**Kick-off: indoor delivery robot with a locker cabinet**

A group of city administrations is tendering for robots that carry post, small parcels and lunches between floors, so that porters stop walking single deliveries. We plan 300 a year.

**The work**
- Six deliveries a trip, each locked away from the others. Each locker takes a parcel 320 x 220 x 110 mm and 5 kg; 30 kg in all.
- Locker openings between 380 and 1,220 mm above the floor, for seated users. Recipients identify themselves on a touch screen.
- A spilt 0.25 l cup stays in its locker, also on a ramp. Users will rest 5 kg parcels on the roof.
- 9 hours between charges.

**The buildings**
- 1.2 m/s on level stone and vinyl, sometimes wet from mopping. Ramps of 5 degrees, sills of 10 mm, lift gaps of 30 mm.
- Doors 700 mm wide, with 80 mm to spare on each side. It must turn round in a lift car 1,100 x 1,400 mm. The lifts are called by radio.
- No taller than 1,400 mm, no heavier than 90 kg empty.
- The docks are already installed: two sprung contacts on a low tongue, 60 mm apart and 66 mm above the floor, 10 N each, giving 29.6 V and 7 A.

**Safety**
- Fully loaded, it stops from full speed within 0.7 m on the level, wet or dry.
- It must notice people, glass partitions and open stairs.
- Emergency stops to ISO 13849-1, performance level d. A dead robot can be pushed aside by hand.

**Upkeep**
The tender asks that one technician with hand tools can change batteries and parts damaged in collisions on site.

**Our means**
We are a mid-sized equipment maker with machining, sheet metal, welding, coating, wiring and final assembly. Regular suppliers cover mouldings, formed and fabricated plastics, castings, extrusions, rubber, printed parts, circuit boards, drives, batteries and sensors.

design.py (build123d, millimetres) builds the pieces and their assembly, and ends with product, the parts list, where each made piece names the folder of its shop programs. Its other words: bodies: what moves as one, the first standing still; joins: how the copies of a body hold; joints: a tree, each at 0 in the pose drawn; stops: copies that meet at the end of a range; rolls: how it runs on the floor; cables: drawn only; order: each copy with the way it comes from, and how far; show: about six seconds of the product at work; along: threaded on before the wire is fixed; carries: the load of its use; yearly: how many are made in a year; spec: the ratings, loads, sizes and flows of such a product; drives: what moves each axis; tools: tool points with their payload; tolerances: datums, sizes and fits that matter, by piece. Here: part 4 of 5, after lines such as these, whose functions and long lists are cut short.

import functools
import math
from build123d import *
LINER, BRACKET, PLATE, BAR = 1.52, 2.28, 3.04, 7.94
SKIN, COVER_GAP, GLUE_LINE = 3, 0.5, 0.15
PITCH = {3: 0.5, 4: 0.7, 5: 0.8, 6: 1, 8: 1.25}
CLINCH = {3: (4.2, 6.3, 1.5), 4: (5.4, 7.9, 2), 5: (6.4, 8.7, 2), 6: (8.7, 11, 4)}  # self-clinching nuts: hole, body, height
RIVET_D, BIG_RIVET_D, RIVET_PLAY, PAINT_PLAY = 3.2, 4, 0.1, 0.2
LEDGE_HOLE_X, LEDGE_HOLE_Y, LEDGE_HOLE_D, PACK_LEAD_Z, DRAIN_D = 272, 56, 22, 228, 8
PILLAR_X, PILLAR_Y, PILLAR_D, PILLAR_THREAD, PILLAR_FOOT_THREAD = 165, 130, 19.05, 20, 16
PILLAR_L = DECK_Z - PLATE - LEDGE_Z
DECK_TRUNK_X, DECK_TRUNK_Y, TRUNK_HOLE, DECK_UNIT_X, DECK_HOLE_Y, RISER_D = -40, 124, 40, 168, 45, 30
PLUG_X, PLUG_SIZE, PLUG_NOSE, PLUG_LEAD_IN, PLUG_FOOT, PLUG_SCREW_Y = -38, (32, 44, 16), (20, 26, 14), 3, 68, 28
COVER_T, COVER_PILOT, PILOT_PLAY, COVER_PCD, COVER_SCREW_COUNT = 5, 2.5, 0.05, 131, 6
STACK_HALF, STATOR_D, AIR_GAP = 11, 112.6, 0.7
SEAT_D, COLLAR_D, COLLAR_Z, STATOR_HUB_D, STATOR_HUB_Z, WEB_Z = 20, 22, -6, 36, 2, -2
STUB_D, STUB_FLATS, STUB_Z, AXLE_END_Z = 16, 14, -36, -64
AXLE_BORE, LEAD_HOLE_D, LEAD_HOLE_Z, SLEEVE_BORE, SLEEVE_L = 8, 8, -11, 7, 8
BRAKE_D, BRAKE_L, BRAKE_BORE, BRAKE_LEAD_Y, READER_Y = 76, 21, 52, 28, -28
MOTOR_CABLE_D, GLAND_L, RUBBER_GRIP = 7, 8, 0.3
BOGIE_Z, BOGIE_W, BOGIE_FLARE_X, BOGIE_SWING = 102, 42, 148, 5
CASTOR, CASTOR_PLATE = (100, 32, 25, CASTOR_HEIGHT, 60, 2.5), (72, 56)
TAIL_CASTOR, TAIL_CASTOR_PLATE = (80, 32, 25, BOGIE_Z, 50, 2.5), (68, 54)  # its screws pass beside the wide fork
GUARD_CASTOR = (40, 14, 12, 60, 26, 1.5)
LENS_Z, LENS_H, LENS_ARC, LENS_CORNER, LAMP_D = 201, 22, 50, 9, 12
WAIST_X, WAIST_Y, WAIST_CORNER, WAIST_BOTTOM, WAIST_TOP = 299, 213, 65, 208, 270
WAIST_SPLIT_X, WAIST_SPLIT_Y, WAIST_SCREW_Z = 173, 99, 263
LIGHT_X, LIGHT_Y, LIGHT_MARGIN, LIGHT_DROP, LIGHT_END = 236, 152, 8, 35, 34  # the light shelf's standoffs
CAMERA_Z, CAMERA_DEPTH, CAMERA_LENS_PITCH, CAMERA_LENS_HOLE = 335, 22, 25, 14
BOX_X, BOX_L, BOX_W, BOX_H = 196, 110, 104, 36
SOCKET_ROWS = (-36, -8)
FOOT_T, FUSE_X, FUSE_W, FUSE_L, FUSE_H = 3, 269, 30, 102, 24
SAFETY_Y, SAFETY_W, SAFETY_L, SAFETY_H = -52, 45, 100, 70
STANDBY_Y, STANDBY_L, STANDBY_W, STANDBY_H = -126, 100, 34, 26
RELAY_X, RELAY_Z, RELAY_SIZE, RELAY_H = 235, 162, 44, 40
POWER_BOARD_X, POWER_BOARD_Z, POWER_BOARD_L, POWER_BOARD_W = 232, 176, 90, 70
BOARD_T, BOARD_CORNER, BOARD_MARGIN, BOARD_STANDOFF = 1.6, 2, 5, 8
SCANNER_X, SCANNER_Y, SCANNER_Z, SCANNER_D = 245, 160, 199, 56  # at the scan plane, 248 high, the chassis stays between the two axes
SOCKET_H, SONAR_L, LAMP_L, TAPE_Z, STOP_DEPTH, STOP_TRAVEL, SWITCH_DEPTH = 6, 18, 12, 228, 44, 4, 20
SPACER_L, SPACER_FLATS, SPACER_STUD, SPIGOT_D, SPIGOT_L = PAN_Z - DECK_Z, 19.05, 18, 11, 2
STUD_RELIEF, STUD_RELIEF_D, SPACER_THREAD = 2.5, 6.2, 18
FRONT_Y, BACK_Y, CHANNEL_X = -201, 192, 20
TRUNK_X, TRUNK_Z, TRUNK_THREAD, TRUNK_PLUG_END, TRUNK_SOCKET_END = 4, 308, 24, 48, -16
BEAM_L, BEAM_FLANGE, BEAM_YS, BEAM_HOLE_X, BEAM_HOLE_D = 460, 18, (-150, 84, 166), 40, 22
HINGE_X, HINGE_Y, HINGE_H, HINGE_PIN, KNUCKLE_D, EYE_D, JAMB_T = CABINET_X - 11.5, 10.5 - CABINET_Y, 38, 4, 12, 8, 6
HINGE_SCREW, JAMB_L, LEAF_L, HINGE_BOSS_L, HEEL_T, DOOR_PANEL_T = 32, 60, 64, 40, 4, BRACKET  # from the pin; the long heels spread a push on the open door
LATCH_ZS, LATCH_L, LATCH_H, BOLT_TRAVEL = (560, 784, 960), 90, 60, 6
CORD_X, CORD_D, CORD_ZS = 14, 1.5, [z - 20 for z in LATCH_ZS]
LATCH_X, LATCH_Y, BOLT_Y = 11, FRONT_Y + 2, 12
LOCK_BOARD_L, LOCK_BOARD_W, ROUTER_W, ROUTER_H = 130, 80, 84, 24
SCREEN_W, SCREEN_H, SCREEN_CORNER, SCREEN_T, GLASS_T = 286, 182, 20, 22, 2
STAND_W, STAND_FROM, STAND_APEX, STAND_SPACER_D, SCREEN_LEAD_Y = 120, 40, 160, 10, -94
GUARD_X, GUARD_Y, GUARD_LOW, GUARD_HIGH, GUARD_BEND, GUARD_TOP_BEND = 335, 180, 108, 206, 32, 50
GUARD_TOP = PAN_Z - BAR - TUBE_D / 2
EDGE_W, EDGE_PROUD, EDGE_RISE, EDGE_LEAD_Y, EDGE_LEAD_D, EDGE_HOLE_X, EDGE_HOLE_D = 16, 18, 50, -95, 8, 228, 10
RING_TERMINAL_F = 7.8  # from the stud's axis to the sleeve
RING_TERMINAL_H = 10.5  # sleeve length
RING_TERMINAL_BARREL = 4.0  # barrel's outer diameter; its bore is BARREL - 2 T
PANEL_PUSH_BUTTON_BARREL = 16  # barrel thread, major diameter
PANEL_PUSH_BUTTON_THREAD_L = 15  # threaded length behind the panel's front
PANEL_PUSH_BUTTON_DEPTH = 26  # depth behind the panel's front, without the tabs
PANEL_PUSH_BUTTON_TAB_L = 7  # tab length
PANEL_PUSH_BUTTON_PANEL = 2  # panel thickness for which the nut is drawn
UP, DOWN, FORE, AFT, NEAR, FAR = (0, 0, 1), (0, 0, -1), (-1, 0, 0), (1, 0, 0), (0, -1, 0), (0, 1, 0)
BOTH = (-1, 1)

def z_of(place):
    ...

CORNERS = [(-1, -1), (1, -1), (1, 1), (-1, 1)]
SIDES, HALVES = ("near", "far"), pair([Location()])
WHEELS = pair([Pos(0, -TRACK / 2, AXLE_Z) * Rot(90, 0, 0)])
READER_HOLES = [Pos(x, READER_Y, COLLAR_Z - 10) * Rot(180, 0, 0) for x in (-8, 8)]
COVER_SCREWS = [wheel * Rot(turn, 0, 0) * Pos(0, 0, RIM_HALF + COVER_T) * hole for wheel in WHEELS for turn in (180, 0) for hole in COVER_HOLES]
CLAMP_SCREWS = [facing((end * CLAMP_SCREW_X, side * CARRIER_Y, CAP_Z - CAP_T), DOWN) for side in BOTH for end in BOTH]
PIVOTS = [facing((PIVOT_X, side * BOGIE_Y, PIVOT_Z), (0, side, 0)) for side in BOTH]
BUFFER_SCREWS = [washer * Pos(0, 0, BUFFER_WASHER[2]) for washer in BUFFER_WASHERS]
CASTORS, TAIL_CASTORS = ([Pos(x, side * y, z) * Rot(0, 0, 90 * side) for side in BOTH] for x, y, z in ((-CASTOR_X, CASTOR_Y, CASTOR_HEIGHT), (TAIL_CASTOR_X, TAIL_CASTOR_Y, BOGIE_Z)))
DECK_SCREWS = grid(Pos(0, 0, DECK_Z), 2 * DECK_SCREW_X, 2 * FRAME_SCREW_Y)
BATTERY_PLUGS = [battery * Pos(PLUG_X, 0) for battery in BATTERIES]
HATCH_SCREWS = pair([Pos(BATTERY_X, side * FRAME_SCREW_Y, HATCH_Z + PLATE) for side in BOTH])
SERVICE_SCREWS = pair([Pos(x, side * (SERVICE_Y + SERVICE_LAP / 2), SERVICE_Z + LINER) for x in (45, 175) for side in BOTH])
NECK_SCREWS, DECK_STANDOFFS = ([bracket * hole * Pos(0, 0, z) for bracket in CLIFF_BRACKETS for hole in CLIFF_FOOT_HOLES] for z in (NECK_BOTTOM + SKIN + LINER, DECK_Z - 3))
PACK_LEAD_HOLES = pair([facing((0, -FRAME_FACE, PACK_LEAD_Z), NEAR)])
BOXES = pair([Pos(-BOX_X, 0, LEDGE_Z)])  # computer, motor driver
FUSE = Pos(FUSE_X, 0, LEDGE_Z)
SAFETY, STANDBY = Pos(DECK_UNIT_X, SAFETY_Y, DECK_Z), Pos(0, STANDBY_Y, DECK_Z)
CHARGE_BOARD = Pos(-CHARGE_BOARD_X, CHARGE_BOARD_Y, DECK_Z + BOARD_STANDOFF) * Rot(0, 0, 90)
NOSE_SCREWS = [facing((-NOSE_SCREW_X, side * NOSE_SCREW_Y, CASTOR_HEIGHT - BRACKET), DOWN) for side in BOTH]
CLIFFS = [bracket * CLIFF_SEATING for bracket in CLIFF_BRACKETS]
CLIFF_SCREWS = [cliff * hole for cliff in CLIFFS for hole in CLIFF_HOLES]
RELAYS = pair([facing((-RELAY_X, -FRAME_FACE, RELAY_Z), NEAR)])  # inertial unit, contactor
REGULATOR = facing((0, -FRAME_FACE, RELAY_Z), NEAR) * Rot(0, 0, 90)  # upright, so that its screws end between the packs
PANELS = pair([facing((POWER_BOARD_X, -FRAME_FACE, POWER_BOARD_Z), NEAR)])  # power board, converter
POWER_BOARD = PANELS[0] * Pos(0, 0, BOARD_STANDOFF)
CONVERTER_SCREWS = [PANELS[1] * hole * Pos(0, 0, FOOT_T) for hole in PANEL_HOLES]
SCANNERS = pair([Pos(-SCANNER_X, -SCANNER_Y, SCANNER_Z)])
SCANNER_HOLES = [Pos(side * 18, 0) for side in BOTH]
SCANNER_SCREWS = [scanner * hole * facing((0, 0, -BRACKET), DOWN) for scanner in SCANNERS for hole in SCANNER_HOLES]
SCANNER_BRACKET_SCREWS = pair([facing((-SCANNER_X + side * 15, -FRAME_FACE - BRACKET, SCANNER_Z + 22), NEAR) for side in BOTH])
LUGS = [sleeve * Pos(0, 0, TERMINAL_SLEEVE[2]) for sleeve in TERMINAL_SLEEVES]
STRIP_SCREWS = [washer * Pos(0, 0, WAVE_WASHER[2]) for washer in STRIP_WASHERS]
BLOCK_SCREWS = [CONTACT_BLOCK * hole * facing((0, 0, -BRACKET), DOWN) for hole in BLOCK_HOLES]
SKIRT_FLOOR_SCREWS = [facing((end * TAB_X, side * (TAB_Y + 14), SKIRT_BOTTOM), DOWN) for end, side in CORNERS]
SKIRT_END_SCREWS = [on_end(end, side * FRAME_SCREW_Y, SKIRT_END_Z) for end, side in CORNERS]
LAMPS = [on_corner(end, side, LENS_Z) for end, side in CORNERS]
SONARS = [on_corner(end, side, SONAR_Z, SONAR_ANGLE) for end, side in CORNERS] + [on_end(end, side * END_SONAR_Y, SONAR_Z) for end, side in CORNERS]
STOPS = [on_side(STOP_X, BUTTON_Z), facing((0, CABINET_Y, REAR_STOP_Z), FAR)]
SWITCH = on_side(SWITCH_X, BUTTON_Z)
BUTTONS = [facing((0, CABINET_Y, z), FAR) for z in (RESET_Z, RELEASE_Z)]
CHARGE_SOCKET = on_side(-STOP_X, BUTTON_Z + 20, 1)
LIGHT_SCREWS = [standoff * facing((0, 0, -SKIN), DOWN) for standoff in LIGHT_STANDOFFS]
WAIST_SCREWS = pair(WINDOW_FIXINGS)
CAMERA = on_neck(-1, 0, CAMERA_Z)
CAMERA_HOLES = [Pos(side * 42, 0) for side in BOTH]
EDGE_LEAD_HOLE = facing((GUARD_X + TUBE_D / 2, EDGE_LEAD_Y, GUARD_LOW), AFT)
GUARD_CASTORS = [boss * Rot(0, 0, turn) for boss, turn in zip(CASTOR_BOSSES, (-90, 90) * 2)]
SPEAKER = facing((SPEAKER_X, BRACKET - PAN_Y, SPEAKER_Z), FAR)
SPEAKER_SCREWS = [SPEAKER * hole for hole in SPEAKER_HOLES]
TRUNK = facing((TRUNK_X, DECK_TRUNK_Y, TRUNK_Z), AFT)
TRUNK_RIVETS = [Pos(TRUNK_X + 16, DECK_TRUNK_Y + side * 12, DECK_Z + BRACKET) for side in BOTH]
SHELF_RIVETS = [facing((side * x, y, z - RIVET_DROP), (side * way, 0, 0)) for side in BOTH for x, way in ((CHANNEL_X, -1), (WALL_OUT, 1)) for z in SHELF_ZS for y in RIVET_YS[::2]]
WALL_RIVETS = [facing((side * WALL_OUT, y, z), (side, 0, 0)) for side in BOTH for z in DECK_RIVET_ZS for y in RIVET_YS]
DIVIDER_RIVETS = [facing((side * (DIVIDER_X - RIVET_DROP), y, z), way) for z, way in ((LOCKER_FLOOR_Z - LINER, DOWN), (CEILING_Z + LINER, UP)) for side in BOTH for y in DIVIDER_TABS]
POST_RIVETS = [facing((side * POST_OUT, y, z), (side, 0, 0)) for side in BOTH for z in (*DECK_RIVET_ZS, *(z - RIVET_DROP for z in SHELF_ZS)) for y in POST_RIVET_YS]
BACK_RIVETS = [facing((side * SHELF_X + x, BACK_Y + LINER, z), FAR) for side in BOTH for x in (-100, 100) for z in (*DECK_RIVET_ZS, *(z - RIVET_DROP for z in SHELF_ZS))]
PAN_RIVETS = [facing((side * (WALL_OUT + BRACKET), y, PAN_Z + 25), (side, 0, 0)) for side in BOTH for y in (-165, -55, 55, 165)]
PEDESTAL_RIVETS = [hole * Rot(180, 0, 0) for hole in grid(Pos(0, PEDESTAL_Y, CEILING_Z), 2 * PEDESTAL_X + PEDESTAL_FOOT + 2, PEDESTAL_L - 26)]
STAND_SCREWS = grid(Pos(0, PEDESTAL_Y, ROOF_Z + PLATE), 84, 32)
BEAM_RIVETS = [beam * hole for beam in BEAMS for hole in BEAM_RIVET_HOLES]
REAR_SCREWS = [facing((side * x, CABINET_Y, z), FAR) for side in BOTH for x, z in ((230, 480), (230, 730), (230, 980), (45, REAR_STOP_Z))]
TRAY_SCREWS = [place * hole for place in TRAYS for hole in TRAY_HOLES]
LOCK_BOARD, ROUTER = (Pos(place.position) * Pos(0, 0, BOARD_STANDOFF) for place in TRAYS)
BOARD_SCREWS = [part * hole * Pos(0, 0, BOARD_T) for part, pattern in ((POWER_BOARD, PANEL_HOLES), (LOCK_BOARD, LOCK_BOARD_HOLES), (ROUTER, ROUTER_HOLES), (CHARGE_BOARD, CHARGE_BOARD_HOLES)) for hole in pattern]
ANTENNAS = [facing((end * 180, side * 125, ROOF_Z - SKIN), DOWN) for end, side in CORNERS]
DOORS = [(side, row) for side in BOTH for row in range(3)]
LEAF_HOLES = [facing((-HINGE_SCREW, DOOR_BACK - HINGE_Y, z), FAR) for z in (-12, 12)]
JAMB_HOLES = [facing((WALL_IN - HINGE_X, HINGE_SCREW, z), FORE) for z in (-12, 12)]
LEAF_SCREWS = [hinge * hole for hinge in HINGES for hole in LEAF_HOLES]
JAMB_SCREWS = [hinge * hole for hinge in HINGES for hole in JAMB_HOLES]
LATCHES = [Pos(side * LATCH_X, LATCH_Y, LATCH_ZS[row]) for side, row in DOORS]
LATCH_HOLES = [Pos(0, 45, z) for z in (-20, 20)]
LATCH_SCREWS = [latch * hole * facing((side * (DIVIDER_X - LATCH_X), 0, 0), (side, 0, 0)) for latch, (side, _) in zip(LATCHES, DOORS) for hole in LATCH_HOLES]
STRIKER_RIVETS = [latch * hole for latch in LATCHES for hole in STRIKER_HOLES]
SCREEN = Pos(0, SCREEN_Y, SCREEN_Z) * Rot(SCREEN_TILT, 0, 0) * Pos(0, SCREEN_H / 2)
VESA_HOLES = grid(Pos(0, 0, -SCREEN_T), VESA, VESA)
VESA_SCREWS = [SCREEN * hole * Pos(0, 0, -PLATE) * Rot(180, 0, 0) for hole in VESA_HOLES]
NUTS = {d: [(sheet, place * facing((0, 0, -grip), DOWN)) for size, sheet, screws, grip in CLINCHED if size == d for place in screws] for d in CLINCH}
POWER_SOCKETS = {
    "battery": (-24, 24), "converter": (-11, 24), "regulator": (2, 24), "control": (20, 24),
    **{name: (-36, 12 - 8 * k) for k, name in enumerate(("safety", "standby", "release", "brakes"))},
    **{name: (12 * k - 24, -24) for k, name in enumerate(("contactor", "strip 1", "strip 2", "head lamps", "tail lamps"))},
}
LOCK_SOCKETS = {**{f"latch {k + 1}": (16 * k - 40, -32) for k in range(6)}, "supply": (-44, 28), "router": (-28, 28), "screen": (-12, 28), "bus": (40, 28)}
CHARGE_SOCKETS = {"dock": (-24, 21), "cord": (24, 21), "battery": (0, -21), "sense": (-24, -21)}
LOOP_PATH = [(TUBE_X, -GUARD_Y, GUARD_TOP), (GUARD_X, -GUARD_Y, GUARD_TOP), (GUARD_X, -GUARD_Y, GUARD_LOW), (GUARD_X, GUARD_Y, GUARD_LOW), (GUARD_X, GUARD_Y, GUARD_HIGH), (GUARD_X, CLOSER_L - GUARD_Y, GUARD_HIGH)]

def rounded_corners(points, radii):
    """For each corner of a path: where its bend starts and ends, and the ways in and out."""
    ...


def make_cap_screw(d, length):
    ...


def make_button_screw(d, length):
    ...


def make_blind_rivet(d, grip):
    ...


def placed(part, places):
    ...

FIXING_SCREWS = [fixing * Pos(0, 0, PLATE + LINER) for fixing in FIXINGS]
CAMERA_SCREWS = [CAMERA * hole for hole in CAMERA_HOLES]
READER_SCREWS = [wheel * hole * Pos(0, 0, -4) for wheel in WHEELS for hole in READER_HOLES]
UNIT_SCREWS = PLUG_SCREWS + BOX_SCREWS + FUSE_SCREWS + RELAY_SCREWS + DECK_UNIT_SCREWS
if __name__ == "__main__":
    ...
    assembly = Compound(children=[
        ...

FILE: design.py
        *placed(make_cap_screw(6, 50), BUFFER_SCREWS),  # Buffer screw with locking patch
        *placed(make_cap_screw(6, 45), CLAMP_SCREWS),  # Clamp screw with locking patch
        *placed(make_button_screw(5, 8), DECK_SCREWS),  # Deck screw with locking patch
        *placed(make_button_screw(5, 12), HATCH_SCREWS),  # Hatch screw with locking patch
        *placed(make_button_screw(5, 12), STAND_SCREWS),  # Stand screw with locking patch
        *placed(make_cap_screw(4, 12), COVER_SCREWS),  # Wheel cover screw with locking patch
        *placed(make_button_screw(4, 10), LIGHT_SCREWS),  # Shelf screw with locking patch
        *placed(make_button_screw(4, 8), SERVICE_SCREWS),  # Lid screw with locking patch
        *placed(make_cap_screw(4, 20), STRIP_SCREWS),  # Terminal screw with locking patch
        *placed(make_cap_screw(4, 12), BLOCK_SCREWS),  # Block screw with locking patch
        *placed(make_button_screw(4, 8), NOSE_SCREWS),  # Nose screw with locking patch
        *placed(make_button_screw(4, 8), UNIT_SCREWS),  # Unit screw with locking patch
        *placed(make_button_screw(4, 8), SCANNER_BRACKET_SCREWS),  # Bracket screw with locking patch

        *placed(make_button_screw(4, 8), SKIRT_FLOOR_SCREWS + SKIRT_END_SCREWS),  # Skirt screw with locking patch
        *placed(make_button_screw(4, 16), NECK_SCREWS),  # Neck screw with locking patch
        *placed(make_button_screw(4, 10), REAR_SCREWS),  # Rear screw with locking patch
        *placed(make_button_screw(4, 12), VESA_SCREWS),  # Screen screw with locking patch
        *placed(make_button_screw(4, 12), FIXING_SCREWS),  # Hood screw with locking patch
        *placed(make_button_screw(4, 8), LATCH_SCREWS),  # Latch screw with locking patch
        *placed(make_button_screw(4, 8), LEAF_SCREWS),  # Leaf screw with locking patch
        *placed(make_button_screw(4, 10), JAMB_SCREWS),  # Jamb screw with locking patch
        *placed(make_button_screw(4, 6), TRAY_SCREWS),  # Tray screw with locking patch
        *placed(make_cap_screw(3, 10), READER_SCREWS),  # Reader screw with locking patch
        *placed(make_button_screw(3, 6), BOARD_SCREWS),  # Board screw with locking patch
        *placed(make_button_screw(3, 6), CLIFF_SCREWS + SCANNER_SCREWS + SPEAKER_SCREWS),  # Sensor screw with locking patch
        *placed(make_button_screw(3, 8), CONVERTER_SCREWS),  # Converter screw with locking patch
        *placed(make_button_screw(3, 8), CAMERA_SCREWS),  # Camera screw with locking patch
        *placed(make_button_screw(3, 8), WAIST_SCREWS),  # Strip screw with locking patch
        *placed(make_blind_rivet(RIVET_D, 2 * LINER), SHELF_RIVETS),  # Shelf rivet
        *placed(make_blind_rivet(RIVET_D, 2 * LINER), WALL_RIVETS + DIVIDER_RIVETS),  # Carcass rivet
        *placed(make_blind_rivet(RIVET_D, 2 * LINER), BACK_RIVETS),  # Back rivet
        *placed(make_blind_rivet(RIVET_D, 2 * LINER), BEAM_RIVETS),  # Beam rivet
        *placed(make_blind_rivet(RIVET_D, LINER + DOOR_PANEL_T), STRIKER_RIVETS),  # Striker rivet
        *placed(make_blind_rivet(BIG_RIVET_D, LINER + BRACKET), PAN_RIVETS),  # Pan rivet
        *placed(make_blind_rivet(BIG_RIVET_D, LINER + BRACKET), PEDESTAL_RIVETS),  # Pedestal rivet
        *placed(make_blind_rivet(BIG_RIVET_D, BRACKET + PLATE), TRUNK_RIVETS),  # Bracket rivet
        *placed(make_blind_rivet(BIG_RIVET_D, PLATE + 2 * LINER), POST_RIVETS),  # Post rivet
    ])


# ---- Cables

RED, BLACK, GREY, BLUE = "red rubber", "black rubber", "grey rubber", "blue rubber"


def at(place, x=0.0, y=0.0, z=0.0):
    return (place * Pos(x, y, z)).position


def cable(d, finish, corners, radii=(), moving="chassis", moving_points=0):
    """Through corners, bent at three diameters unless radii says otherwise; its first points ride on the body moving."""
    corners = [Vector(corner) for corner in corners]
    bends = rounded_corners(corners, [*radii, *[3 * d] * len(corners)])
    points = [(corners[0], (corners[1] - corners[0]).normalized())]
    for point in [*(pair for start, end, way_in, way_out in bends for pair in ((start, way_in), (end, way_out))), (corners[-1], (corners[-1] - corners[-2]).normalized())]:
        if (point[0] - points[-1][0]).length > 0.5:
            points.append(point)
    return {"d": d, "finish": finish, "through": [[moving if k < moving_points else "chassis", *([round(v, 2) for v in vector] for vector in point)] for k, point in enumerate(points)]}


def lead(d, finish, start, moves, end, **more):
    """From start to end, each a point or a list of corners. A move runs along its axes to a coordinate, or without one to the end's."""
    head, tail = (ends if isinstance(ends, list) else [ends] for ends in (start, end))
    corners = [Vector(corner) for corner in head]
    for move in moves.split():
        corner = list(corners[-1])
        for word in move.split(","):
            axis = "xyz".index(word[0])
            corner[axis] = float(word[1:]) if word[1:] else list(tail[0])[axis]
        corners.append(Vector(corner))
    return cable(d, finish, corners + tail[1:], **more)


def battery(k, way):
    return at(BATTERY_PLUGS[k], -PLUG_SIZE[0] / 2, 10 * way - 15, PLUG_SIZE[2] / 2)


def computer(row, number, box=BOXES[0]):
    return at(box, SOCKET_ROWS[row], 10 * number - 45, BOX_H + SOCKET_H)


def driver(row, number):
    return computer(row, number, BOXES[1])


def fuse(row, number):
    """Row 0 is the plus bus with the fuses, row 1 the minus bus."""
    return at(FUSE, 16 * row - 8, 20 * number - 40, FUSE_H)


def safety(row, number):
    return at(SAFETY, 24 * row - 12, 24 * number - 36, SAFETY_H)


def contactor(x, y):
    return at(RELAYS[1], x, y, RELAY_H)


def converter(x):
    return at(PANELS[1], x, POWER_BOARD_W / 2, 14)


def power_board(name, aside=0):
    return at(POWER_BOARD * Pos(aside, 0), *POWER_SOCKETS[name], BOARD_T)


def charge_board(name, aside=0):
    return at(CHARGE_BOARD * Pos(aside, 0), *CHARGE_SOCKETS[name], BOARD_T)


def lock_board(name):
    return at(LOCK_BOARD, *LOCK_SOCKETS[name], BOARD_T)


def router(end, y):
    return at(ROUTER, end * ROUTER_W / 2, y, ROUTER_H - 8)


def trunk_plug(way):
    return at(TRUNK, *TRUNK_WAYS[way], TRUNK_PLUG_END)


def trunk_socket(way):
    return at(TRUNK, *TRUNK_WAYS[way], TRUNK_SOCKET_END)


def latch_lead(k):
    return at(LATCHES[k], -6 * DOORS[k][0], LATCH_L)


def release_cord(k):
    """From a latch's hand release through the back wall, where it ends in a finger loop."""
    side, row = DOORS[k]
    x, y, z = side * CORD_X, BACK_Y + 12, CORD_ZS[row]
    return cable(CORD_D, RED, [(x, LATCH_Y + LATCH_L, z), (x, y, z), (x, y, z - 40), (x + 24 * side, y, z - 40), (x + 24 * side, y, z - 16), (x + CORD_D * side, y, z - 16)])


def cliff(k):
    """From the side that faces the robot's middle."""
    return at(CLIFFS[k], 7 * (-1) ** k, 0, 10)


def lug(k):
    return at(LUGS[k], RING_TERMINAL_F + RING_TERMINAL_H, 0, RING_TERMINAL_BARREL / 2)


def button(k, x):
    return at(BUTTONS[k], x, 0, -PANEL_PUSH_BUTTON_DEPTH - PANEL_PUSH_BUTTON_TAB_L)


def lamp(k):
    return at(LAMPS[k], 0, -(LAMP_D + 3) / 2, 4 - LAMP_L)


def hub(k):
    """Out of the axle's end, then in a free loop that follows the suspension."""
    out = at(WHEELS[k], 0, 0, AXLE_END_Z - 3 * MOTOR_CABLE_D)
    return [at(WHEELS[k], 0, 0, LEAD_HOLE_Z - 9), out, out - Vector(104, 0, 0)]


def hub_cores(k):
    """The motor cable's cores leave the axle by its cross hole, in two rows: three phases of 1 mm2 in PTFE, then brake, Hall sensors and encoder."""
    sheath, low, high = LEAD_HOLE_Z - 9, LEAD_HOLE_Z - 0.9, LEAD_HOLE_Z + 1.1
    ways = [*((1.6, [(x, 0.9, sheath), (x, 0.9, low), (x, STATOR_D / 2 - 14.5, low)]) for x in (-1.7, 0, 1.7)),
            (1.8, [(-2.1, -1.1, sheath), (-2.1, -1.1, high), (-2.1, BRAKE_LEAD_Y, high), (-2.1, BRAKE_LEAD_Y, WEB_Z)]), (2.2, [(0, -1.1, sheath), (0, -1.1, high), (0, BRAKE_D / 2 + 1, high)]),
            (2, [(2.2, -1.1, sheath), (2.2, -1.1, high), (2.2, 18, high), (22, 18, high), (22, READER_Y, high), (12, READER_Y, high)])]
    return [cable(d, RED, [at(WHEELS[k], *corner) for corner in corners], moving=f"{SIDES[k]} carrier", moving_points=2 * len(corners)) for d, corners in ways]


def guard(k):
    """From a contact edge, inside the guard's tube, to the hole in the cabinet pan."""
    corners = [EDGE_LEAD_HOLE.position, (GUARD_X, EDGE_LEAD_Y, GUARD_LOW), LOOP_PATH[2], LOOP_PATH[1], (EDGE_HOLE_X, -GUARD_Y, GUARD_TOP)]
    return [at(HALVES[k], *corner) for corner in corners]


def screen(x):
    socket = at(SCREEN, x, 0, SKIN - SCREEN_T)
    return [socket + z_of(SCREEN) * ((SCREEN_LEAD_Y - socket.Y) / z_of(SCREEN).Y), socket]


TRUNK_WAYS = [(x, y) for y in (-6, 0, 6) for x in (-6, 0, 6)]
MOTOR_LOOP = {"radii": (3 * MOTOR_CABLE_D, 60), "moving_points": 3}
IN_GUARD = {"radii": (9, GUARD_BEND, GUARD_TOP_BEND)}

# Rails
#   25.6 V, 40 A fuse: two packs side by side (4 mm2 each), fuse block, contactor, motor driver (6 mm2; each motor takes 7 A rated and 15 A peak).
#   25.6 V (20 to 29.2), 10 A fuse in the block and 7 A on the power board: the converter and the regulator, which like the motor driver take 18 to 36 V.
#   24 V 3 A from the regulator, back to the power board: behind a 2 A fuse the safety relay, the contactor's coil, two LED tapes and four lamps.
#   12 V 10 A from the converter: the computer, which passes it to both scanners; the lock board (5 A fuse) with latches, router and screen.
#   5 V 3 A from the converter, through the computer's sockets: sonars, cliff sensors, inertial unit, depth camera.
#   29.6 V 7 A charging: strips or socket, each behind its own diodes on the charge board and so dead when idle, then a 10 A fuse in the block.
#   21.6 V standby pack, kept full by the power board: with the 24 V, through diodes and a 2 A fuse, it feeds the release button.
# Drivers and inputs
#   Each hub motor, with its Hall sensors, encoder and brake (24 V 0.55 A): one channel of the motor driver, by one hybrid cable; the driver holds its brake outputs at 24 V.
#   Two stop buttons, both contacts of each: the safety relay's two channels. It has the motors brake at once, on a ramp of 0.6 s (2 m/s2 from full speed), and then cuts the driver's torque inputs,
#     which drops the brakes, and the contactor. It stays off until the reset button is pressed and the contactor's mirror contact shows it open.
#   Two contact edges, each watched through its 8k2 resistor: the safety relay stops the drives and bars that direction only, so the robot can back off.
#   The contactor: the safety relay's output charges the driver through 50 ohm on the power board, and the computer then switches the coil.
#   The release button, while it is held: the driver's brake release input, so that a dead robot is pushed by hand.
#   Each latch and its door switch: one channel of the lock board, which the computer reaches by RS485.
#   Scanners, camera, sonars, cliff sensors, inertial unit, speaker, router, the driver's CAN bus, the packs' gauges and the charge board's dock and cord signals: the computer,
#     which doesn't drive while the cord is in, and backs at 0.3 m/s at the most. The rocker switch works both packs' own cut-offs.
# The cabinet's nine cables part from the base at the trunk plug, which a hand reaches under the right service lid.
# On each board, two leads have the same plug only where their pin-outs are the same and a swap harms nothing.
# Cable ties, the small plugs and the spare loop that lets a tray or a cover come off are left undrawn
CABLES = [
    lead(MOTOR_CABLE_D, BLACK, hub(0), "z204 y-128 x148 y x z", driver(1, 9), moving="near carrier", **MOTOR_LOOP),  # near hub motor
    lead(MOTOR_CABLE_D, BLACK, hub(1), "z204 y128 x148 y x z", driver(1, 0), moving="far carrier", **MOTOR_LOOP),  # far hub motor
    lead(4.5, RED, battery(0, 0), "x5 z222 y-100 x154 y-55 x190 z180 y x z", fuse(0, 1)),  # tail pack, plus
    lead(4.5, BLACK, battery(0, 1), "x2 z228 y-114 x152 y-49 x y z", fuse(1, 1)),  # tail pack, minus
    lead(4.5, RED, battery(1, 0), "x5 z224 y104 x154 y47 x224 z180 y x z", fuse(0, 3)),  # nose pack, plus
    lead(4.5, BLACK, battery(1, 1), "x2 z234 y100 x170 y z188 x z", fuse(1, 3)),  # nose pack, minus
    lead(5.5, RED, fuse(0, 4), "z212 x150 y144 z x y", contactor(-12, 10)),  # fused plus
    lead(5.5, RED, contactor(12, 10), "y140 z136 y104 x158 z200 y68 x y z", driver(0, 1)),  # switched plus
    lead(5.5, BLACK, fuse(1, 4), "z200 y-20 x y z", driver(0, 3)),  # minus to the driver
    lead(3, RED, fuse(0, 0), "z172 y-64 z x170 y-116 x y", power_board("battery", -2)),  # auxiliary plus
    lead(3, BLACK, fuse(1, 0), "z y-60 x166 y-120 x y", power_board("battery", 2)),  # auxiliary minus
    lead(5, BLACK, power_board("converter"), "y-120 z244 y-84 x-158 y x z", converter(-24)),  # 25.6 V to the converter
    lead(5, BLACK, power_board("regulator"), "y-170 x142 x90,y,z216 x z", at(REGULATOR, RELAY_SIZE / 2, -12, RELAY_H - 8)),  # 25.6 V to the regulator, and 24 V back
    lead(5, BLACK, converter(0), "z232 y124 x-170 y x z", computer(0, 8)),  # 12 V and 5 V to the computer
    lead(5, BLACK, converter(24), "z232 y160 x-34 y z x", trunk_socket(1)),  # 12 V, in the base
    lead(5, BLACK, trunk_plug(1), "x91 z416 x3 z1064 x42.5 y50 x66 x96,z1078 x y z", lock_board("supply")),  # 12 V, in the cabinet
    lead(5, BLUE, computer(1, 9), "z224 x-168 y88 x-40 y z x", trunk_socket(4)),  # Ethernet, in the base
    lead(5, BLUE, trunk_plug(4), "x85 z410 x-3 z x-40 y46 x-96 y x", router(1, 36)),  # Ethernet, in the cabinet
    lead(3.5, GREY, computer(1, 8), "z208 x-158 y92 z236 x-34 y z x", trunk_socket(0)),  # RS485, in the base
    lead(3.5, GREY, trunk_plug(0), "x91 z416 x0 z1064 x37 y40 x140 x170,z1078 x y z", lock_board("bus")),  # RS485, in the cabinet
    lead(4, GREY, safety(0, 3), "z372 x180 y168 z x-30 y x", trunk_socket(8)),  # cabinet stop button, in the base
    lead(4, GREY, trunk_plug(8), "x79 z404 x z y", at(STOPS[1], 5, 0, -STOP_DEPTH)),  # cabinet stop button, in the cabinet
    lead(3, GREY, safety(1, 3), "z368 y164 z296 x-34 z y x", trunk_socket(7)),  # tail contact edge, in the base
    lead(3, GREY, guard(0), "z394 y160 x50 y x79 z x", trunk_plug(7), **IN_GUARD),  # tail contact edge, in the cabinet
    lead(3, GREY, safety(0, 2), "z372 x184 y160 z296 x-38 z y x", trunk_socket(6)),  # nose contact edge, in the base
    lead(3, GREY, guard(1), "z400 x-20 y x79 z x", trunk_plug(6), **IN_GUARD),  # nose contact edge, in the cabinet
    lead(3, GREY, safety(1, 2), "z372 x204 y168 x184 z x-28 y x", trunk_socket(5)),  # reset button, in the base
    lead(3, GREY, trunk_plug(5), "x85 z410 x z y", button(0, 1)),  # reset button, in the cabinet
    lead(3, GREY, power_board("release"), "y-116 x158 y-82 z244 y88 x-46 y z x", trunk_socket(2)),  # release button, in the base
    lead(3, GREY, trunk_plug(2), "x91 z416 x z y", button(1, -2.5)),  # release button, in the cabinet
    lead(3, GREY, computer(1, 7), "z204 x-162 y96 z236 x-40 y z x", trunk_socket(3)),  # speaker, in the base
    lead(3, GREY, trunk_plug(3), "x85 z x16 y-150 x y", at(SPEAKER, z=18)),  # speaker, in the cabinet
    lead(4, GREY, safety(0, 0), "z372 x208 y-44 z304 y40 x162 z216 y-82 x148,y-126 x y-152 z y", at(STOPS[0], z=-STOP_DEPTH)),  # base stop button
    lead(3.5, GREY, power_board("safety"), "y-116 x168 y-4 z244 y44 z312 x204 y-70 z368 y-112 x y z", safety(1, 0)),  # the safety relay's supply, and its output to the contactor
    lead(4, GREY, safety(0, 1), "z368 x196 z300 y45 x172 z232 x y z", driver(0, 7)),  # torque inputs, quick stop and direction bars
    lead(3, GREY, safety(1, 1), "z364 x162 y45 z244 y84 x204 z y132 x y", contactor(12, -12)),  # mirror contact
    lead(3.5, GREY, power_board("contactor"), "y-116 x148 z188 y88 x y142 z y", contactor(-12, -12)),  # contactor coil and precharge
    lead(3, BLACK, at(STANDBY, STANDBY_L / 2, 8, STANDBY_H - 8), "x68 y-146 x188 y-124 x194,y-108 y49 x166 z240 y0 z184 y-90 z160 y-116 x z y", power_board("standby")),  # standby pack
    lead(3, GREY, power_board("brakes"), "y-116 x216 z196 x170 y-64 x y z", driver(0, 9)),  # brake release
    lead(3, GREY, battery(0, 3), "x16 z200 y-34 x-6 z224 y-144 x z y", at(SWITCH, 0, 4, -SWITCH_DEPTH)),  # power switch
    lead(3, GREY, battery(0, 2), "x10 z110 y26 x-14 y z x", battery(1, 2)),  # switch line and bus, from pack to pack
    lead(3, GREY, battery(1, 3), "x-14 z220 y28 x-2,y72,z236 y88 x-148 y-57 x y z", computer(1, 2)),  # the packs' gauges
    lead(4.5, GREY, computer(1, 0), "z228 x-152 y-144 x z y", power_board("control")),  # lights, enable and the safety relay's state
    lead(4, GREY, computer(1, 3), "z240 x-162 y-88 x168 z212 y x z", driver(1, 5)),  # CAN
    lead(3, RED, lug(0), "y72 z88 y52 x-252 z108 x-270 z176 x-170 y-37 z316 x y z", charge_board("dock", -2)),  # charging strip, plus
    lead(3, BLACK, lug(1), "y-72 z120 y-40 x-256 y56 x-274 z180 x-166 y-37 z320 x y z", charge_board("dock", 2)),  # charging strip, minus
    lead(5, BLACK, at(CHARGE_SOCKET, z=-14), "y140 z256 x-46,y116 z288 x z324 y z", charge_board("cord")),  # charging socket
    lead(3, RED, charge_board("battery", -2), "z324 y-51 x-168 z232 y-86 x168 y-68 x y z", fuse(0, 2)),  # charge, plus
    lead(3, BLACK, charge_board("battery", 2), "z316 y112 z292 x-42 z264 x164 z192 y24 x y z", fuse(1, 2)),  # charge, minus
    lead(3, GREY, charge_board("sense"), "z316 y-45 x-170 z268 x y z", computer(1, 4)),  # dock and cord signals
    lead(4, GREY, computer(0, 0), "z y-20 x-152 y x", at(SCANNERS[0], SCANNER_D / 2, 0, 14)),  # nose scanner
    lead(4, GREY, computer(1, 6), "z x-152 y x", at(SCANNERS[1], SCANNER_D / 2, 0, 14)),  # tail scanner
    lead(3.5, GREY, computer(0, 5), "z232 y-41 x-174 z y x", at(CAMERA, z=-SKIN - CAMERA_DEPTH)),  # depth camera
    lead(3, GREY, computer(0, 1), "z192 x-208 y-64 x-170 y-84 x y-132 z y", at(RELAYS[0], z=RELAY_H)),  # inertial unit
    lead(3, GREY, computer(0, 6), "z220 x-156 y84 z248 x162 y49 z x y", cliff(0)),  # cliff sensor 1
    lead(3, GREY, computer(0, 7), "z228 x-152 y84 x166 y53 z x y", cliff(1)),  # cliff sensor 2
    lead(3, GREY, computer(0, 4), "z228 y-41 x-170 z y51 x y", cliff(2)),  # cliff sensor 3
    lead(3, GREY, computer(0, 3), "z224 y-51 x-172 z x y", cliff(3)),  # cliff sensor 4
    lead(3, GREY, computer(0, 2), "z196 x-212 y-64 x-170 y-86 z y-120 x y", at(SONARS[0], z=-SONAR_L)),  # sonar 1
    lead(3, GREY, computer(1, 1), "z224 x-174 y-55 x-148 y-148 x z y", at(SONARS[1], z=-SONAR_L)),  # sonar 2
    lead(3, GREY, computer(1, 5), "z208 x-152 y164 x212 z x y", at(SONARS[2], z=-SONAR_L)),  # sonar 3
    lead(3, GREY, computer(0, 9), "z192 y66 x-170 y116 z x y", at(SONARS[3], z=-SONAR_L)),  # sonar 4
    *(lead(3, GREY, at(SONARS[k], 0, 4, -SONAR_L), f"y{side * 164} x{end * 270},z y x", at(SONARS[k + 4], z=-SONAR_L)) for k, (end, side) in enumerate(CORNERS)),  # the bus runs on to sonars 5 to 8
    lead(2.5, BLACK, power_board("head lamps", -2), "y-172 z168 y-208 x-244 y x z", lamp(0)),  # lamp 1
    lead(2.5, BLACK, power_board("tail lamps", -2), "y-172 x y z", lamp(1)),  # lamp 2
    lead(2.5, BLACK, power_board("tail lamps", 2), "y-128 z184 y-112 x152 y100 z168 y158 x y z", lamp(2)),  # lamp 3
    lead(2.5, BLACK, power_board("head lamps", 2), "y-148 z220 x-152 y-20 z204 y z172 x z", lamp(3)),  # lamp 4
    lead(3, BLACK, power_board("strip 1"), "y-152 z x y", at(HALVES[0], 12 - WAIST_SPLIT_X, 2 * SKIN - WAIST_Y, TAPE_Z)),  # LED tape 1
    lead(3, BLACK, power_board("strip 2"), "y-120 z192 x170 y-12 x152 y144 x180 z x y", at(HALVES[1], 12 - WAIST_SPLIT_X, 2 * SKIN - WAIST_Y, TAPE_Z)),  # LED tape 2
    lead(4, BLACK, lock_board("router"), "z1083 y32 x-72 y,z x", router(1, 8)),  # 12 V to the router
    lead(4, BLACK, lock_board("screen"), "z1080 y-68 z1048 y x z", screen(3)),  # 12 V to the screen
    lead(4.5, BLUE, router(1, -20), "x-68 y x z", screen(-3)),  # Ethernet to the screen
    lead(3, GREY, lock_board("latch 1"), "z1078 y-74 x z y", latch_lead(0)),  # latch 1
    lead(3, GREY, lock_board("latch 2"), "z1078 y-80 x z y", latch_lead(1)),  # latch 2
    lead(3, GREY, lock_board("latch 3"), "z1078 y-86 x z y", latch_lead(2)),  # latch 3
    lead(3, GREY, lock_board("latch 4"), "z1072 y-74 x z y", latch_lead(3)),  # latch 4
    lead(3, GREY, lock_board("latch 5"), "z1072 y-80 x z y", latch_lead(4)),  # latch 5
    lead(3, GREY, lock_board("latch 6"), "z1072 y-86 x z y", latch_lead(5)),  # latch 6
    lead(1.5, BLACK, router(-1, -36), "x-224 y x z", at(ANTENNAS[0], z=0.6)),  # antenna 1
    lead(1.5, BLACK, router(-1, -20), "x-228 y z1052 x z", at(ANTENNAS[1], z=0.6)),  # antenna 2
    lead(1.5, BLACK, router(-1, 20), "x-232 z1052 y112 x y z", at(ANTENNAS[2], z=0.6)),  # antenna 3
    lead(1.5, BLACK, router(-1, 36), "x-236 z1052 y x z", at(ANTENNAS[3], z=0.6)),  # antenna 4
    *hub_cores(0), *hub_cores(1), *(release_cord(k) for k in range(len(DOORS))),
]


# ---- The product's description

def in_full(name):
    """The robot shakes, so every screw is bought with a nylon patch on its thread."""
    return f"{name} with locking patch" if name.endswith(" screw") else name


def copies(name, *numbers):
    return [f"{in_full(name)}-{number}" for number in numbers]


def run(name, count, group=0):
    """The copies of the group-th run of count."""
    return copies(name, *range(group * count + 1, (group + 1) * count + 1))


def put(names, way=UP, travel=60, **more):
    return [{"put": [names] if isinstance(names, str) else names, "from": [round(v, 4) for v in Vector(way)], "travel": travel, **more}]


def along_path(names, *moves):
    """moves: the straight moves that take the copies out of their place, one after the other."""
    return [{"put": names, "path": [[round(v, 4) for v in Vector(move)] for move in moves]}]


def fit(name, places, first=0, count=None, travel=25, way=1):
    """Steps that put copies in along their own z, one step for each direction."""
    ways = {}
    for k in range(first, first + (count or len(places) - first)):
        ways.setdefault(tuple(round(way * v, 4) + 0.0 for v in z_of(places[k])), []).extend(copies(name, k + 1))
    return [step for direction, names in ways.items() for step in put(names, direction, travel)]


def start(*names):
    return [{"put": list(names)}]


def group(name, *steps):
    return [{"group": name, "steps": sum(steps, [])}]


def nuts_in(sheet):
    """The clinch nuts of one copy of a sheet, by thread and number; where a sheet has several copies, a nut sits in the nearest."""
    several = {"Side frame": PACK_LEAD_HOLES, "Cliff bracket": CLIFFS}

    def copy_at(name, place):
        distances = [(copy.position - place.position).length for copy in several.get(name, [place])]
        return f"{name}-{1 + distances.index(min(distances))}"

    return [(d, k) for d, nuts in NUTS.items() for k, (name, place) in enumerate(nuts) if sheet == copy_at(name, place)]


def with_nuts(sheet):
    return start(sheet) + [step for d, k in nuts_in(sheet) for step in put(f"Clinch nut M{d}-{k + 1}", z_of(NUTS[d][k][1]), 10)]


def made(material, finish, **more):
    return {"material": material, "finish": finish, **more}


def bought(name, material, finish, grams, **more):
    return {"bought": name, "material": material, "finish": finish, "grams": grams, **more}


def thread(d, place, z0, z1, male=False, pitch=None):
    ends = [[round(v, 3) for v in (place * Pos(0, 0, z)).position] for z in (z0, z1)]
    return {"male": male, "d": d, "pitch": pitch or PITCH[d], "from": ends[0], "to": ends[1]}


HERE = Location()
STEEL, SHEET_ALU, BAR_ALU = "mild steel S235", "aluminium 5052-H32", "aluminium 6061-T6"
WHITE, WHITE_PAINT, BLACK_PAINT = "#f4f4f1 plastic", "#f4f4f1 paint", "#1d1e20 paint"
MADE = {
    **dict.fromkeys(["Floor pan", "Side frame", "Battery stop", "Bogie cheek", "Cabinet pan", "Guard loop", "Guard upright", "Guard rung", "Guard stub", "Guard rail", "Castor boss"], made(STEEL, BLACK_PAINT)),
    **dict.fromkeys(["Scanner bracket", "Nose bracket", "Clamp cap", "Pedestal", "Trunk bracket", "Rim"], made(STEEL, "zinc steel")),
    **dict.fromkeys(["Deck", "Battery hatch", "Cliff bracket", "Side wall", "Left divider", "Right divider", "Shelf", "Locker floor", "Service lid", "Ceiling", "Roof beam", "Board tray", "Back wall"], made(SHEET_ALU, "aluminium")),
    **dict.fromkeys(["Bottom door", "Middle door", "Top left door", "Top right door", "Bottom door panel", "Middle door panel", "Top door panel"], made(SHEET_ALU, WHITE_PAINT)),
    **dict.fromkeys(["Inner wheel cover", "Outer wheel cover", "Wheel carrier", "Pivot block", "Hinge post"], made(BAR_ALU, "aluminium")),
    **dict.fromkeys(["Near skirt", "Far skirt", "Top cover", "Hood", "Bezel", "Rear cover", "Screen housing", "Fixing block"], made("ABS", WHITE)),
    "Neck": made("ABS", "#141517 plastic"),
    "Base band": made("ABS", "#26282a plastic"),
    "Slotted band": made("acrylic", "#26282a plastic"),
    "Scanner window": made("acrylic", "#141517 plastic"),
    **dict.fromkeys(["Light strip", "Light shelf"], made("acrylic", "#0a6fe0 plastic")),
    "Head lamp lens": made("acrylic", "#d8dcdf plastic", folder="lamp_lens"),
    "Tail lamp lens": made("acrylic", "#f2805e plastic", folder="lamp_lens"),
    "Contact block": made("acetal (POM)", "black plastic"),
    "Charging strip": made("copper", "nickel"),
    "Pillar": made(BAR_ALU, "aluminium", threads=[thread(8, HERE, PILLAR_L, PILLAR_L - PILLAR_THREAD)]),
    "Cabinet spacer": made("free-cutting steel 11SMnPb30", "zinc steel", threads=[thread(8, HERE, -STUD_RELIEF, -SPACER_STUD, True)]),
    "Axle": made("steel C45", "blackened steel"),
    "Bogie arm": made("steel C45", "zinc steel"),
    "Pivot pin": made("stainless steel 304", "stainless steel"),
    "Spill tray": made("ABS", "#b9bcbe plastic"),
    **dict.fromkeys(["Hatch gasket", "Lid gasket"], made("foam", "black foam")),
    "Striker": made("stainless steel 304", "stainless steel"),
    "Screen stand": made(STEEL, WHITE_PAINT),
    **dict.fromkeys(["Power board", "Charge board", "Lock board"], made("FR4", "green")),
}
MOTOR = "frameless outer-rotor brushless hub motor 122 x 22, 24 V 150 W, 7 N m, with Hall sensors"
BRAKE = "spring-applied hub brake 8 N m, 24 V 13 W, keyed bore 20, with floating disc and set air gap"
ENCODER = "magnetic ring encoder 60 with reader, 4096 counts, 5 V"
BIG_CASTOR = "swivel castor, top plate 72 x 72 with holes 56 x 56, 100 x 32 polyurethane, 80 kg"
BOGIE_CASTOR = "swivel castor, top plate 68 x 68 with holes 54 x 54, 80 x 32 polyurethane, 75 kg"
SMALL_CASTOR = "swivel castor, stem M8 x 15, 40 x 14 rubber, 25 kg"
HINGE = "concealed gooseneck hinge 38, 105 degrees, cast stainless, 4 mm pin in acetal bushes, with opening spring"
LATCH = "solenoid cabinet latch 12 V 2 A pulse, 20 N, with return spring, hand release cord and door switch"
STOP = "emergency stop button 22 mm, 36 mm head, twist release, 2 NC"
ROCKER = "lit rocker switch 31 x 25, cut-out 28.5 x 22, 24 V"
BUTTON = "panel push button 16 mm, momentary, flush, 3 A"
LUG = "crimp ring terminal M4, blue, 1.5-2.5 mm2"
SOCKET = "circular panel socket GX16, 2 poles, 7 A"
TRUNK_CONNECTOR = "circular panel connector M24, 26 poles with screened Ethernet pairs, 7 A"
RUBBER = ("rubber", "black rubber")
BOUGHT = {
    "Axle key": bought("parallel key 6 x 6 x 16, DIN 6885 A", "steel C45", "steel", 4),
    "Axle circlip": bought("shaft circlip DIN 471 20 x 1.2, groove 19 x 1.3", "spring steel", "blackened spring steel", 1.3),
    "Bearing wave washer": bought("wave spring washer 17 x 22 x 0.25, for 17 mm shaft, 30 N", "spring steel", "bright steel", 0.4, flexible=True),
    "Lead sleeve": bought("silicone cable sleeve 7 x 8 x 8", "silicone", "black silicone", 0.1),
    "Edge lead sleeve": bought("silicone cable sleeve 5 x 8 x 3", "silicone", "black silicone", 0.1),
    "Tube end bush": bought("rubber cable bush 5 x 19 x 8", *RUBBER, 2.5),
    "Cable bush": bought("rubber cable bush 7 x 8 x 8", *RUBBER, 0.2),
    "Motor stator": bought(MOTOR, "electrical steel and copper", "copper", 1150, threads=[thread(3, hole, -10, -14) for hole in READER_HOLES]),
    "Motor rotor": bought(MOTOR, "steel and magnets", "nickel", 240),
    "Brake body": bought(BRAKE, STEEL, "zinc steel", 430),
    "Brake disc": bought(BRAKE, STEEL, "blackened steel", 40),
    "Encoder reader": bought(ENCODER, "PBT-GF30", "black plastic", 6),
    "Encoder ring": bought(ENCODER, "bonded ferrite", "black", 14),
    **dict.fromkeys(["Bearing inner ring", "Bearing outer ring"], {"bought": "BEARING 6003"}),
    "Shaft seal": bought("rotary shaft seal 17 x 28 x 6, type A, nbr", "rubber NBR", "black rubber", 4),
    "Tyre": bought("solid tyre 170 x 50, bore 140, non-marking rubber", "rubber", "#2a2b2d rubber", 400),
    "Pivot bush": bought("flanged composite bush 16 x 18 x 12, flange 24", "mild steel strip with sintered bronze and PTFE lining", "tin-plated steel", 6.3),
    "Buffer stud": bought("aluminium round spacer M6 x 40, plain, outside 12", "aluminium", "aluminium", 8.5),
    "Bogie buffer": bought("rubber buffer ring 11.6 x 25 x 8", *RUBBER, 3.6),
    "Buffer washer": bought("penny washer M6, 25 x 1.5", "zinc steel", "zinc steel", 5.4),
    "Castor plate": bought(BIG_CASTOR, "zinc steel", "blackened steel", 270),
    "Castor fork": bought(BIG_CASTOR, "zinc steel", "blackened steel", 250),
    "Castor wheel": bought(BIG_CASTOR, "rubber", "#2a2b2d rubber", 200),
    "Tail castor plate": bought(BOGIE_CASTOR, "zinc steel", "blackened steel", 205),
    "Tail castor fork": bought(BOGIE_CASTOR, "zinc steel", "blackened steel", 195),
    "Tail castor wheel": bought(BOGIE_CASTOR, "rubber", "#2a2b2d rubber", 130),
    "Guard castor stem": bought(SMALL_CASTOR, "zinc steel", "zinc steel", 20, threads=[thread(8, HERE, 0, 15, True)]),
    "Guard castor fork": bought(SMALL_CASTOR, "zinc steel", "zinc steel", 30),
    "Guard castor wheel": bought(SMALL_CASTOR, "rubber", "#5a5c5e rubber", 16),
    "Battery": bought("LiFePO4 battery pack 25.6 V 18 Ah, 30 A, for parallel use, with protection board, fuse, thermistor, gauge, switch input, handle and blind-mate socket", "ABS", "#2b62b8 plastic", 4500),
    "Battery plug": bought("blind-mate battery plug 50 A, touch-proof, floating 2 mm, 2 power and 6 signal contacts", "PA6 V0", "black plastic", 50),
    "Standby pack": bought("NiMH battery pack 21.6 V 0.7 Ah with resettable fuse", "ABS", "#2b62b8 plastic", 240),
    "Safety relay": bought("safety relay 24 V 4 W, PL d: two-channel stops, two 8k2 edges, monitored reset, contactor feedback, instant and delayed outputs", "PA6 V0", "#e8c21a plastic", 280),
    "Terminal sleeve": bought("brass round spacer M4 x 14, plain, outside 8", "brass", "nickel", 4),
    "Terminal lug": bought(LUG, "copper, tinned", "tin", 0.74),
    "Lug sleeve": bought(LUG, "pvc", "blue plastic", 0.09),
    "Battery pad": bought("self-adhesive soft polyurethane foam pad 120 x 32 x 52, 15 kPa", "foam", "black foam", 12),
    "Well lining": bought("self-adhesive foam strip 80 x 18 x 3 with a slip film", "foam", "black foam", 0.4),
    "Stop lining": bought("self-adhesive foam strip 26 x 18 x 3 with a slip film", "foam", "black foam", 0.15),
    "Lid seal": bought("self-adhesive closed-cell foam tape 12 x 2.5 with a slip film, 332 long", "foam", "black foam", 1.3),
    "Thermal pad": bought("self-adhesive soft thermal gap pad 70 x 20 x 9, 3 W/mK", "silicone", "grey silicone", 30),
    "Computer": bought("fanless computer 12 V 25 W with CAN, RS485, Ethernet, USB and I/O", "aluminium", "#2f3236 paint", 700),
    "Motor driver": bought("two-axis brushless servo driver 18 to 36 V, 15 A a motor, 30 A peak, with safe torque off, quick stop and direction inputs, regulated 24 V brake outputs and brake release input", "aluminium", "#2f3236 paint", 450),
    "Fuse block": bought("three-way fuse block 32 V with minus bus and bolt-down fuses of 40 A, 10 A and 10 A", "PA6-GF30 V0", "black plastic", 160),
    "Contactor": bought("DC contactor 50 A with mirror contact, coil 24 V 3 W", "PBT-GF30 V0", "black plastic", 140),

    "Inertial unit": bought("inertial sensor, six axes, 5 V 0.3 W", "aluminium", "#d8661c paint", 90),
    "Converter": bought("DC converter 18 to 36 V in, 12 V 10 A and 5 V 3 A out, fused outputs", "aluminium", "aluminium", 300),
    "Regulator": bought("potted buck-boost DC regulator 18 to 36 V in, 24 V 3 A out, 2%, current limited", "aluminium", "aluminium", 150),
    "Laser scanner": bought("2D lidar scanner 12 V 3 W, 270 degrees, 10 m", "PC", "black plastic", 150, threads=[thread(3, hole, 0, 6) for hole in SCANNER_HOLES]),
    "Cliff sensor": bought("time-of-flight distance sensor 5 V 0.3 W, 2 degree beam, 250 Hz", "ABS", "black plastic", 8),
    "Sonar": bought("ultrasonic sensor 18 mm in a rubber sleeve, 5 V 0.2 W, RS485", "rubber", "black plastic", 12),
    "Depth camera": bought("stereo depth camera, USB, 5 V 2 W", "aluminium", "black plastic", 70, threads=[thread(3, hole, -SKIN, -SKIN - 6) for hole in CAMERA_HOLES]),
    "Corner lamp": bought("potted LED lamp 12 mm, 24 V 0.5 W", "PC", "white plastic", 3),
    "LED tape": bought("self-adhesive side-emitting LED tape, blue, 24 V 3 W, 0.75 m", "silicone", "white silicone", 25),
    "Stop button body": bought(STOP, "pa6", "#b9bcbe plastic", 42, threads=[thread(22, HERE, -0.5, -20, True, 1.5)]),
    "Stop button head": bought(STOP, "pa6", "#b8353a plastic", 12),
    "Stop button nut": bought(STOP, "pa6", "grey plastic", 4, threads=[thread(22, HERE, -SKIN, -SKIN - 4, pitch=1.5)]),
    "Push button body": bought(BUTTON, "stainless steel 304", "stainless steel", 13.7, threads=[thread(PANEL_PUSH_BUTTON_BARREL, HERE, 0, -PANEL_PUSH_BUTTON_THREAD_L, True, 1)]),
    "Push button cap": bought(BUTTON, "stainless steel 304", "stainless steel", 2.3),
    "Push button nut": bought(BUTTON, "nickel brass", "nickel", 2.4, threads=[thread(PANEL_PUSH_BUTTON_BARREL, HERE, -PANEL_PUSH_BUTTON_PANEL, -PANEL_PUSH_BUTTON_PANEL - 3, pitch=1)]),
    "Power switch body": bought(ROCKER, "pa6", "black plastic", 12),
    "Power switch rocker": bought(ROCKER, "PC", "#4a1518 plastic", 2),
    "Charging socket": bought(SOCKET, "zinc", "nickel", 14, threads=[thread(16, HERE, -0.5, -14, True, 1)]),
    "Charging socket nut": bought(SOCKET, "zinc", "nickel", 3, threads=[thread(16, HERE, -SKIN, -SKIN - 4, pitch=1)]),
    "Trunk socket": bought(TRUNK_CONNECTOR, "zinc", "nickel", 45, threads=[thread(TRUNK_THREAD, HERE, *ends, True, 1.5) for ends in ((-0.5, TRUNK_SOCKET_END), (2.5, 12))]),
    "Trunk socket nut": bought(TRUNK_CONNECTOR, "zinc", "nickel", 7, threads=[thread(TRUNK_THREAD, HERE, -BRACKET, -BRACKET - 4, pitch=1.5)]),
    "Trunk plug": bought("circular cable plug M24, 26 poles, keyed, with coupling nut and cable clamp", "zinc", "nickel", 70, threads=[thread(TRUNK_THREAD, HERE, 3, 12, pitch=1.5)]),
    "Contact edge": bought("self-adhesive safety contact edge 16 x 18 x 430 with moulded corners, 12 overtravel, 8k2, 24 V", "rubber EPDM", "black rubber", 85),
    "Door seal": bought("self-adhesive soft polyurethane foam tape 5 x 4.5, 5 kPa, 220 long", "foam", "grey foam", 0.5),
    "Hinge jamb": bought(HINGE, "stainless steel 304", "stainless steel", 92, threads=[thread(4, hole, -LINER - PLATE, -LINER - PLATE - JAMB_T) for hole in JAMB_HOLES]),
    "Hinge leaf": bought(HINGE, "stainless steel 304", "stainless steel", 110, threads=[thread(4, hole, -DOOR_PANEL_T, -9) for hole in LEAF_HOLES]),
    "Latch body": bought(LATCH, "zinc steel", "zinc steel", 180, threads=[thread(4, hole * Rot(0, 90, 0), LATCH_X - CHANNEL_X, CHANNEL_X - LATCH_X) for hole in LATCH_HOLES]),
    "Latch bolt": bought(LATCH, "stainless steel 304", "stainless steel", 5),
    "Display": bought("11.6 inch touch screen with computer, 12 V 10 W, VESA 75", "glass and aluminium", "#0d1014 plastic", 750, threads=[thread(4, hole, SKIN, SKIN + 7) for hole in VESA_HOLES]),
    "Router": bought("5G router 12 V 6 W with four antenna ports and Ethernet switch", "aluminium", "#2f3236 paint", 260),
    "Antenna": bought("self-adhesive flexible 5G antenna 90 x 18", "PET", "black plastic", 2),
    "Speaker": bought("rear-mounting loudspeaker, 40 mm square frame, 8 ohm, 3 W", "zinc steel", "black", 44),
    "Frame grommet": bought("oval rubber grommet for an 84 x 40 hole", *RUBBER, 10, flexible=True),  # the grommets are folded to go in
    **{name: bought(f"rubber grommet for a {d} mm hole", *RUBBER, grams, flexible=True)
       for name, d, grams in (("Ledge grommet", LEDGE_HOLE_D, 2.5), ("Beam grommet", BEAM_HOLE_D, 2), ("Deck grommet", TRUNK_HOLE, 7), ("Pan grommet", TRUNK_HOLE, 7),
                              ("Edge lead grommet", EDGE_HOLE_D, 0.5), ("Deck lead grommet", RISER_D, 4), ("Pack lead grommet", RISER_D, 4), ("Riser grommet", RISER_D, 4), ("Roof grommet", 20, 2))},
    "Stand spacer": bought("aluminium round spacer M5 x 3, plain, outside 10", "aluminium", "aluminium", 0.5),
    "Wall spacer": bought("aluminium round spacer M4 x 3, plain, outside 12", "aluminium", "aluminium", 0.8),
    "Board standoff": bought("brass board spacer M3, 8 long, with a 6 mm stud", "brass", "nickel", 1.7, threads=[thread(3, HERE, 0, -6, True), thread(3, HERE, BOARD_STANDOFF, 2)]),
    "Shelf standoff": bought("brass hexagon spacer M4, 35 long, with a 6 mm stud", "brass", "nickel", 12, threads=[thread(4, HERE, 0, -6, True), thread(4, HERE, LIGHT_DROP, LIGHT_DROP - 10)]),
    **dict.fromkeys(["Shelf rivet", "Carcass rivet", "Back rivet", "Beam rivet"], bought("blind rivet ISO 15977, 3.2 x 6", "aluminium AlMg3.5", "aluminium", 0.35, set=True)),
    "Striker rivet": bought("blind rivet ISO 15977, 3.2 x 8", "aluminium AlMg3.5", "aluminium", 0.4, set=True),
    **dict.fromkeys(["Pan rivet", "Pedestal rivet"], bought("blind rivet ISO 15977, 4 x 8", "aluminium AlMg3.5", "aluminium", 0.7, set=True)),
    **dict.fromkeys(["Bracket rivet", "Post rivet"], bought("blind rivet ISO 15977, 4 x 10", "aluminium AlMg3.5", "aluminium", 0.8, set=True)),
}
STANDARD = {
    "STANDOFF M4x12": ["Deck standoff"], "STANDOFF M4x25": ["Rear standoff"], "STANDOFF M3x8": ["Tray standoff"], "DIN137 M4": ["Terminal washer"], "INSERT M4x8": ["Insert"], "ISO7089 M8": ["Cabinet washer"],
    "ISO7380 M8x55": ["Pivot screw"], "ISO4032 M8": ["Pivot nut"], "ISO4762 M8x16": ["Cabinet screw"], "ISO4762 M6x16": ["Guard screw"], "ISO4762 M6x12": ["Castor screw", "Pillar screw"],
    "ISO4762 M6x20": ["Bogie screw"], "ISO4762 M6x45": ["Clamp screw"], "ISO4762 M6x50": ["Buffer screw"],
    "ISO7380 M5x8": ["Deck screw"], "ISO7380 M5x12": ["Hatch screw", "Stand screw"], "ISO4762 M4x12": ["Wheel cover screw", "Block screw"],
    "ISO4762 M4x20": ["Terminal screw"], "ISO7380 M4x16": ["Neck screw"], "ISO7380 M4x12": ["Screen screw", "Hood screw"], "ISO7380 M4x10": ["Shelf screw", "Rear screw", "Jamb screw"], "ISO7380 M4x6": ["Tray screw"],
    "ISO7380 M4x8": ["Nose screw", "Unit screw", "Bracket screw", "Skirt screw", "Latch screw", "Leaf screw", "Lid screw"],
    "ISO4762 M3x10": ["Reader screw"], "ISO7380 M3x6": ["Board screw", "Sensor screw"], "ISO7380 M3x8": ["Converter screw", "Camera screw", "Strip screw"],
    **{f"CLINCH M{d}": [f"Clinch nut M{d}"] for d in CLINCH},
}
PIECES = {
    **{name: {"folder": name.lower().replace(" ", "_"), **entry} for name, entry in MADE.items()},
    **BOUGHT,
    **{in_full(name): {"bought": size} for size, names in STANDARD.items() for name in names},
}

DOOR_PANS = ["Bottom door-1", "Middle door-1", "Top left door-1", "Bottom door-2", "Middle door-2", "Top right door-1"]
DOOR_PANELS = [f"{row} door panel-{k}" for k in (1, 2) for row in ("Bottom", "Middle", "Top")]
CASTOR_KINDS = (("Castor", CASTOR, CASTORS, ["chassis"] * 2), ("Tail castor", TAIL_CASTOR, TAIL_CASTORS, [f"{side} carrier" for side in SIDES]), ("Guard castor", GUARD_CASTOR, GUARD_CASTORS, ["chassis"] * 4))
BODIES, JOINTS, STOP_PAIRS, DRIVES, JOINS = {"chassis": ["Floor pan-1"]}, [], [], [], []

for k, side in enumerate(SIDES):
    n, wheel, carrier = k + 1, f"{side} wheel", f"{side} carrier"
    BODIES[carrier] = [*(f"{name}-{n}" for name in ("Bogie arm", "Pivot block", "Buffer stud", "Buffer washer", "Tail castor plate", "Wheel carrier", "Clamp cap", "Axle", "Axle key", "Axle circlip",
                                                    "Bearing wave washer", "Lead sleeve", "Cable bush", "Motor stator", "Brake body", "Encoder reader")),
                       *run("Pivot bush", 2, k), *run("Bogie screw", 4, k), *run("Bogie buffer", 2, k), *copies("Buffer screw", n), *run("Castor screw", 4, k + 2),
                       *run("Clamp screw", 2, k), *run("Reader screw", 2, k), *run("Bearing inner ring", 2, k)]
    BODIES[wheel] = [*(f"{name}-{n}" for name in ("Rim", "Tyre", "Motor rotor", "Inner wheel cover", "Outer wheel cover", "Brake disc", "Encoder ring", "Shaft seal")),
                     *run("Bearing outer ring", 2, k), *run("Wheel cover screw", 2 * COVER_SCREW_COUNT, k)]
    JOINTS += [{"name": f"{side} suspension", "type": "hinge", "on": "chassis", "moves": carrier, "at": list(PIVOTS[k].position), "axis": FAR, "range": [-BOGIE_SWING, BOGIE_SWING], "holds_by": "load"},  # its two wheels stand on the floor
               {"name": wheel, "type": "hinge", "on": carrier, "moves": wheel, "at": list(WHEELS[k].position), "axis": FAR}]
    STOP_PAIRS += [{"joint": f"{side} suspension", "at": way * BOGIE_SWING, "between": [buffer, "Floor pan-1"]} for way, buffer in zip(BOTH, run("Bogie buffer", 2, k))]
    DRIVES.append({"joint": wheel, "by": [f"Motor stator-{n}", f"Motor rotor-{n}"], "rated": 7, "peak": 15, "speed": 810, "brake": True})
    for j in (2 * k, 2 * k + 1):
        JOINS += [[f"Bearing outer ring-{j + 1}", f"{('Inner', 'Outer')[j % 2]} wheel cover-{n}", "press"],
                  [f"Pivot bush-{j + 1}", f"Pivot block-{n}", "press"], [f"Bogie buffer-{j + 1}", f"Buffer stud-{n}", "press"],
                  [f"Bogie cheek-{j + 1}", "Floor pan-1", "weld"], [f"Castor boss-{j + 1}", f"Guard loop-{n}", "weld"], [f"Wall spacer-{j + 1}", f"Side wall-{n}", "glue"]]
    JOINS += [[f"{a}-{n}", f"{b}-{n}", how] for a, b, how in (
        ("Axle key", "Axle", "press"), ("Axle circlip", "Axle", "snap"), ("Lead sleeve", "Axle", "press"), ("Cable bush", "Axle", "press"), ("Shaft seal", "Inner wheel cover", "press"),
        ("Motor rotor", "Rim", "glue"), ("Tyre", "Rim", "glue"), ("Encoder ring", "Inner wheel cover", "glue"), ("LED tape", "Light strip", "glue"), ("Light strip", "Light shelf", "glue"),
        ("Hatch gasket", "Battery hatch", "glue"), ("Lid gasket", "Service lid", "glue"),
        ("Contact edge", "Guard loop", "glue"), ("Edge lead sleeve", "Guard loop", "press"), ("Tube end bush", "Guard loop", "press"),
        ("Guard loop", "Guard rail", "weld"), ("Guard upright", "Guard rail", "weld"), ("Guard upright", "Guard loop", "weld"),  # MIG
        ("Guard rung", "Guard loop", "weld"), ("Guard rung", "Guard upright", "weld"), ("Guard stub", "Guard loop", "weld"))]
    skirt = f"{side.capitalize()} skirt-1"
    JOINS.append([f"Side frame-{n}", "Floor pan-1", "weld"])  # MIG stitch welds
    JOINS += [[f"{part}-{n}", skirt, "glue"] for part in ("Base band", "Head lamp lens", "Tail lamp lens")]  # clear two-part polyurethane adhesive, which doesn't craze the hot-bent acrylic
    JOINS += [[part, skirt, how] for parts, how in ((run("Sonar", 2, k) + run("Sonar", 2, k + 2), "press"), (run("Corner lamp", 2, k), "glue")) for part in parts]
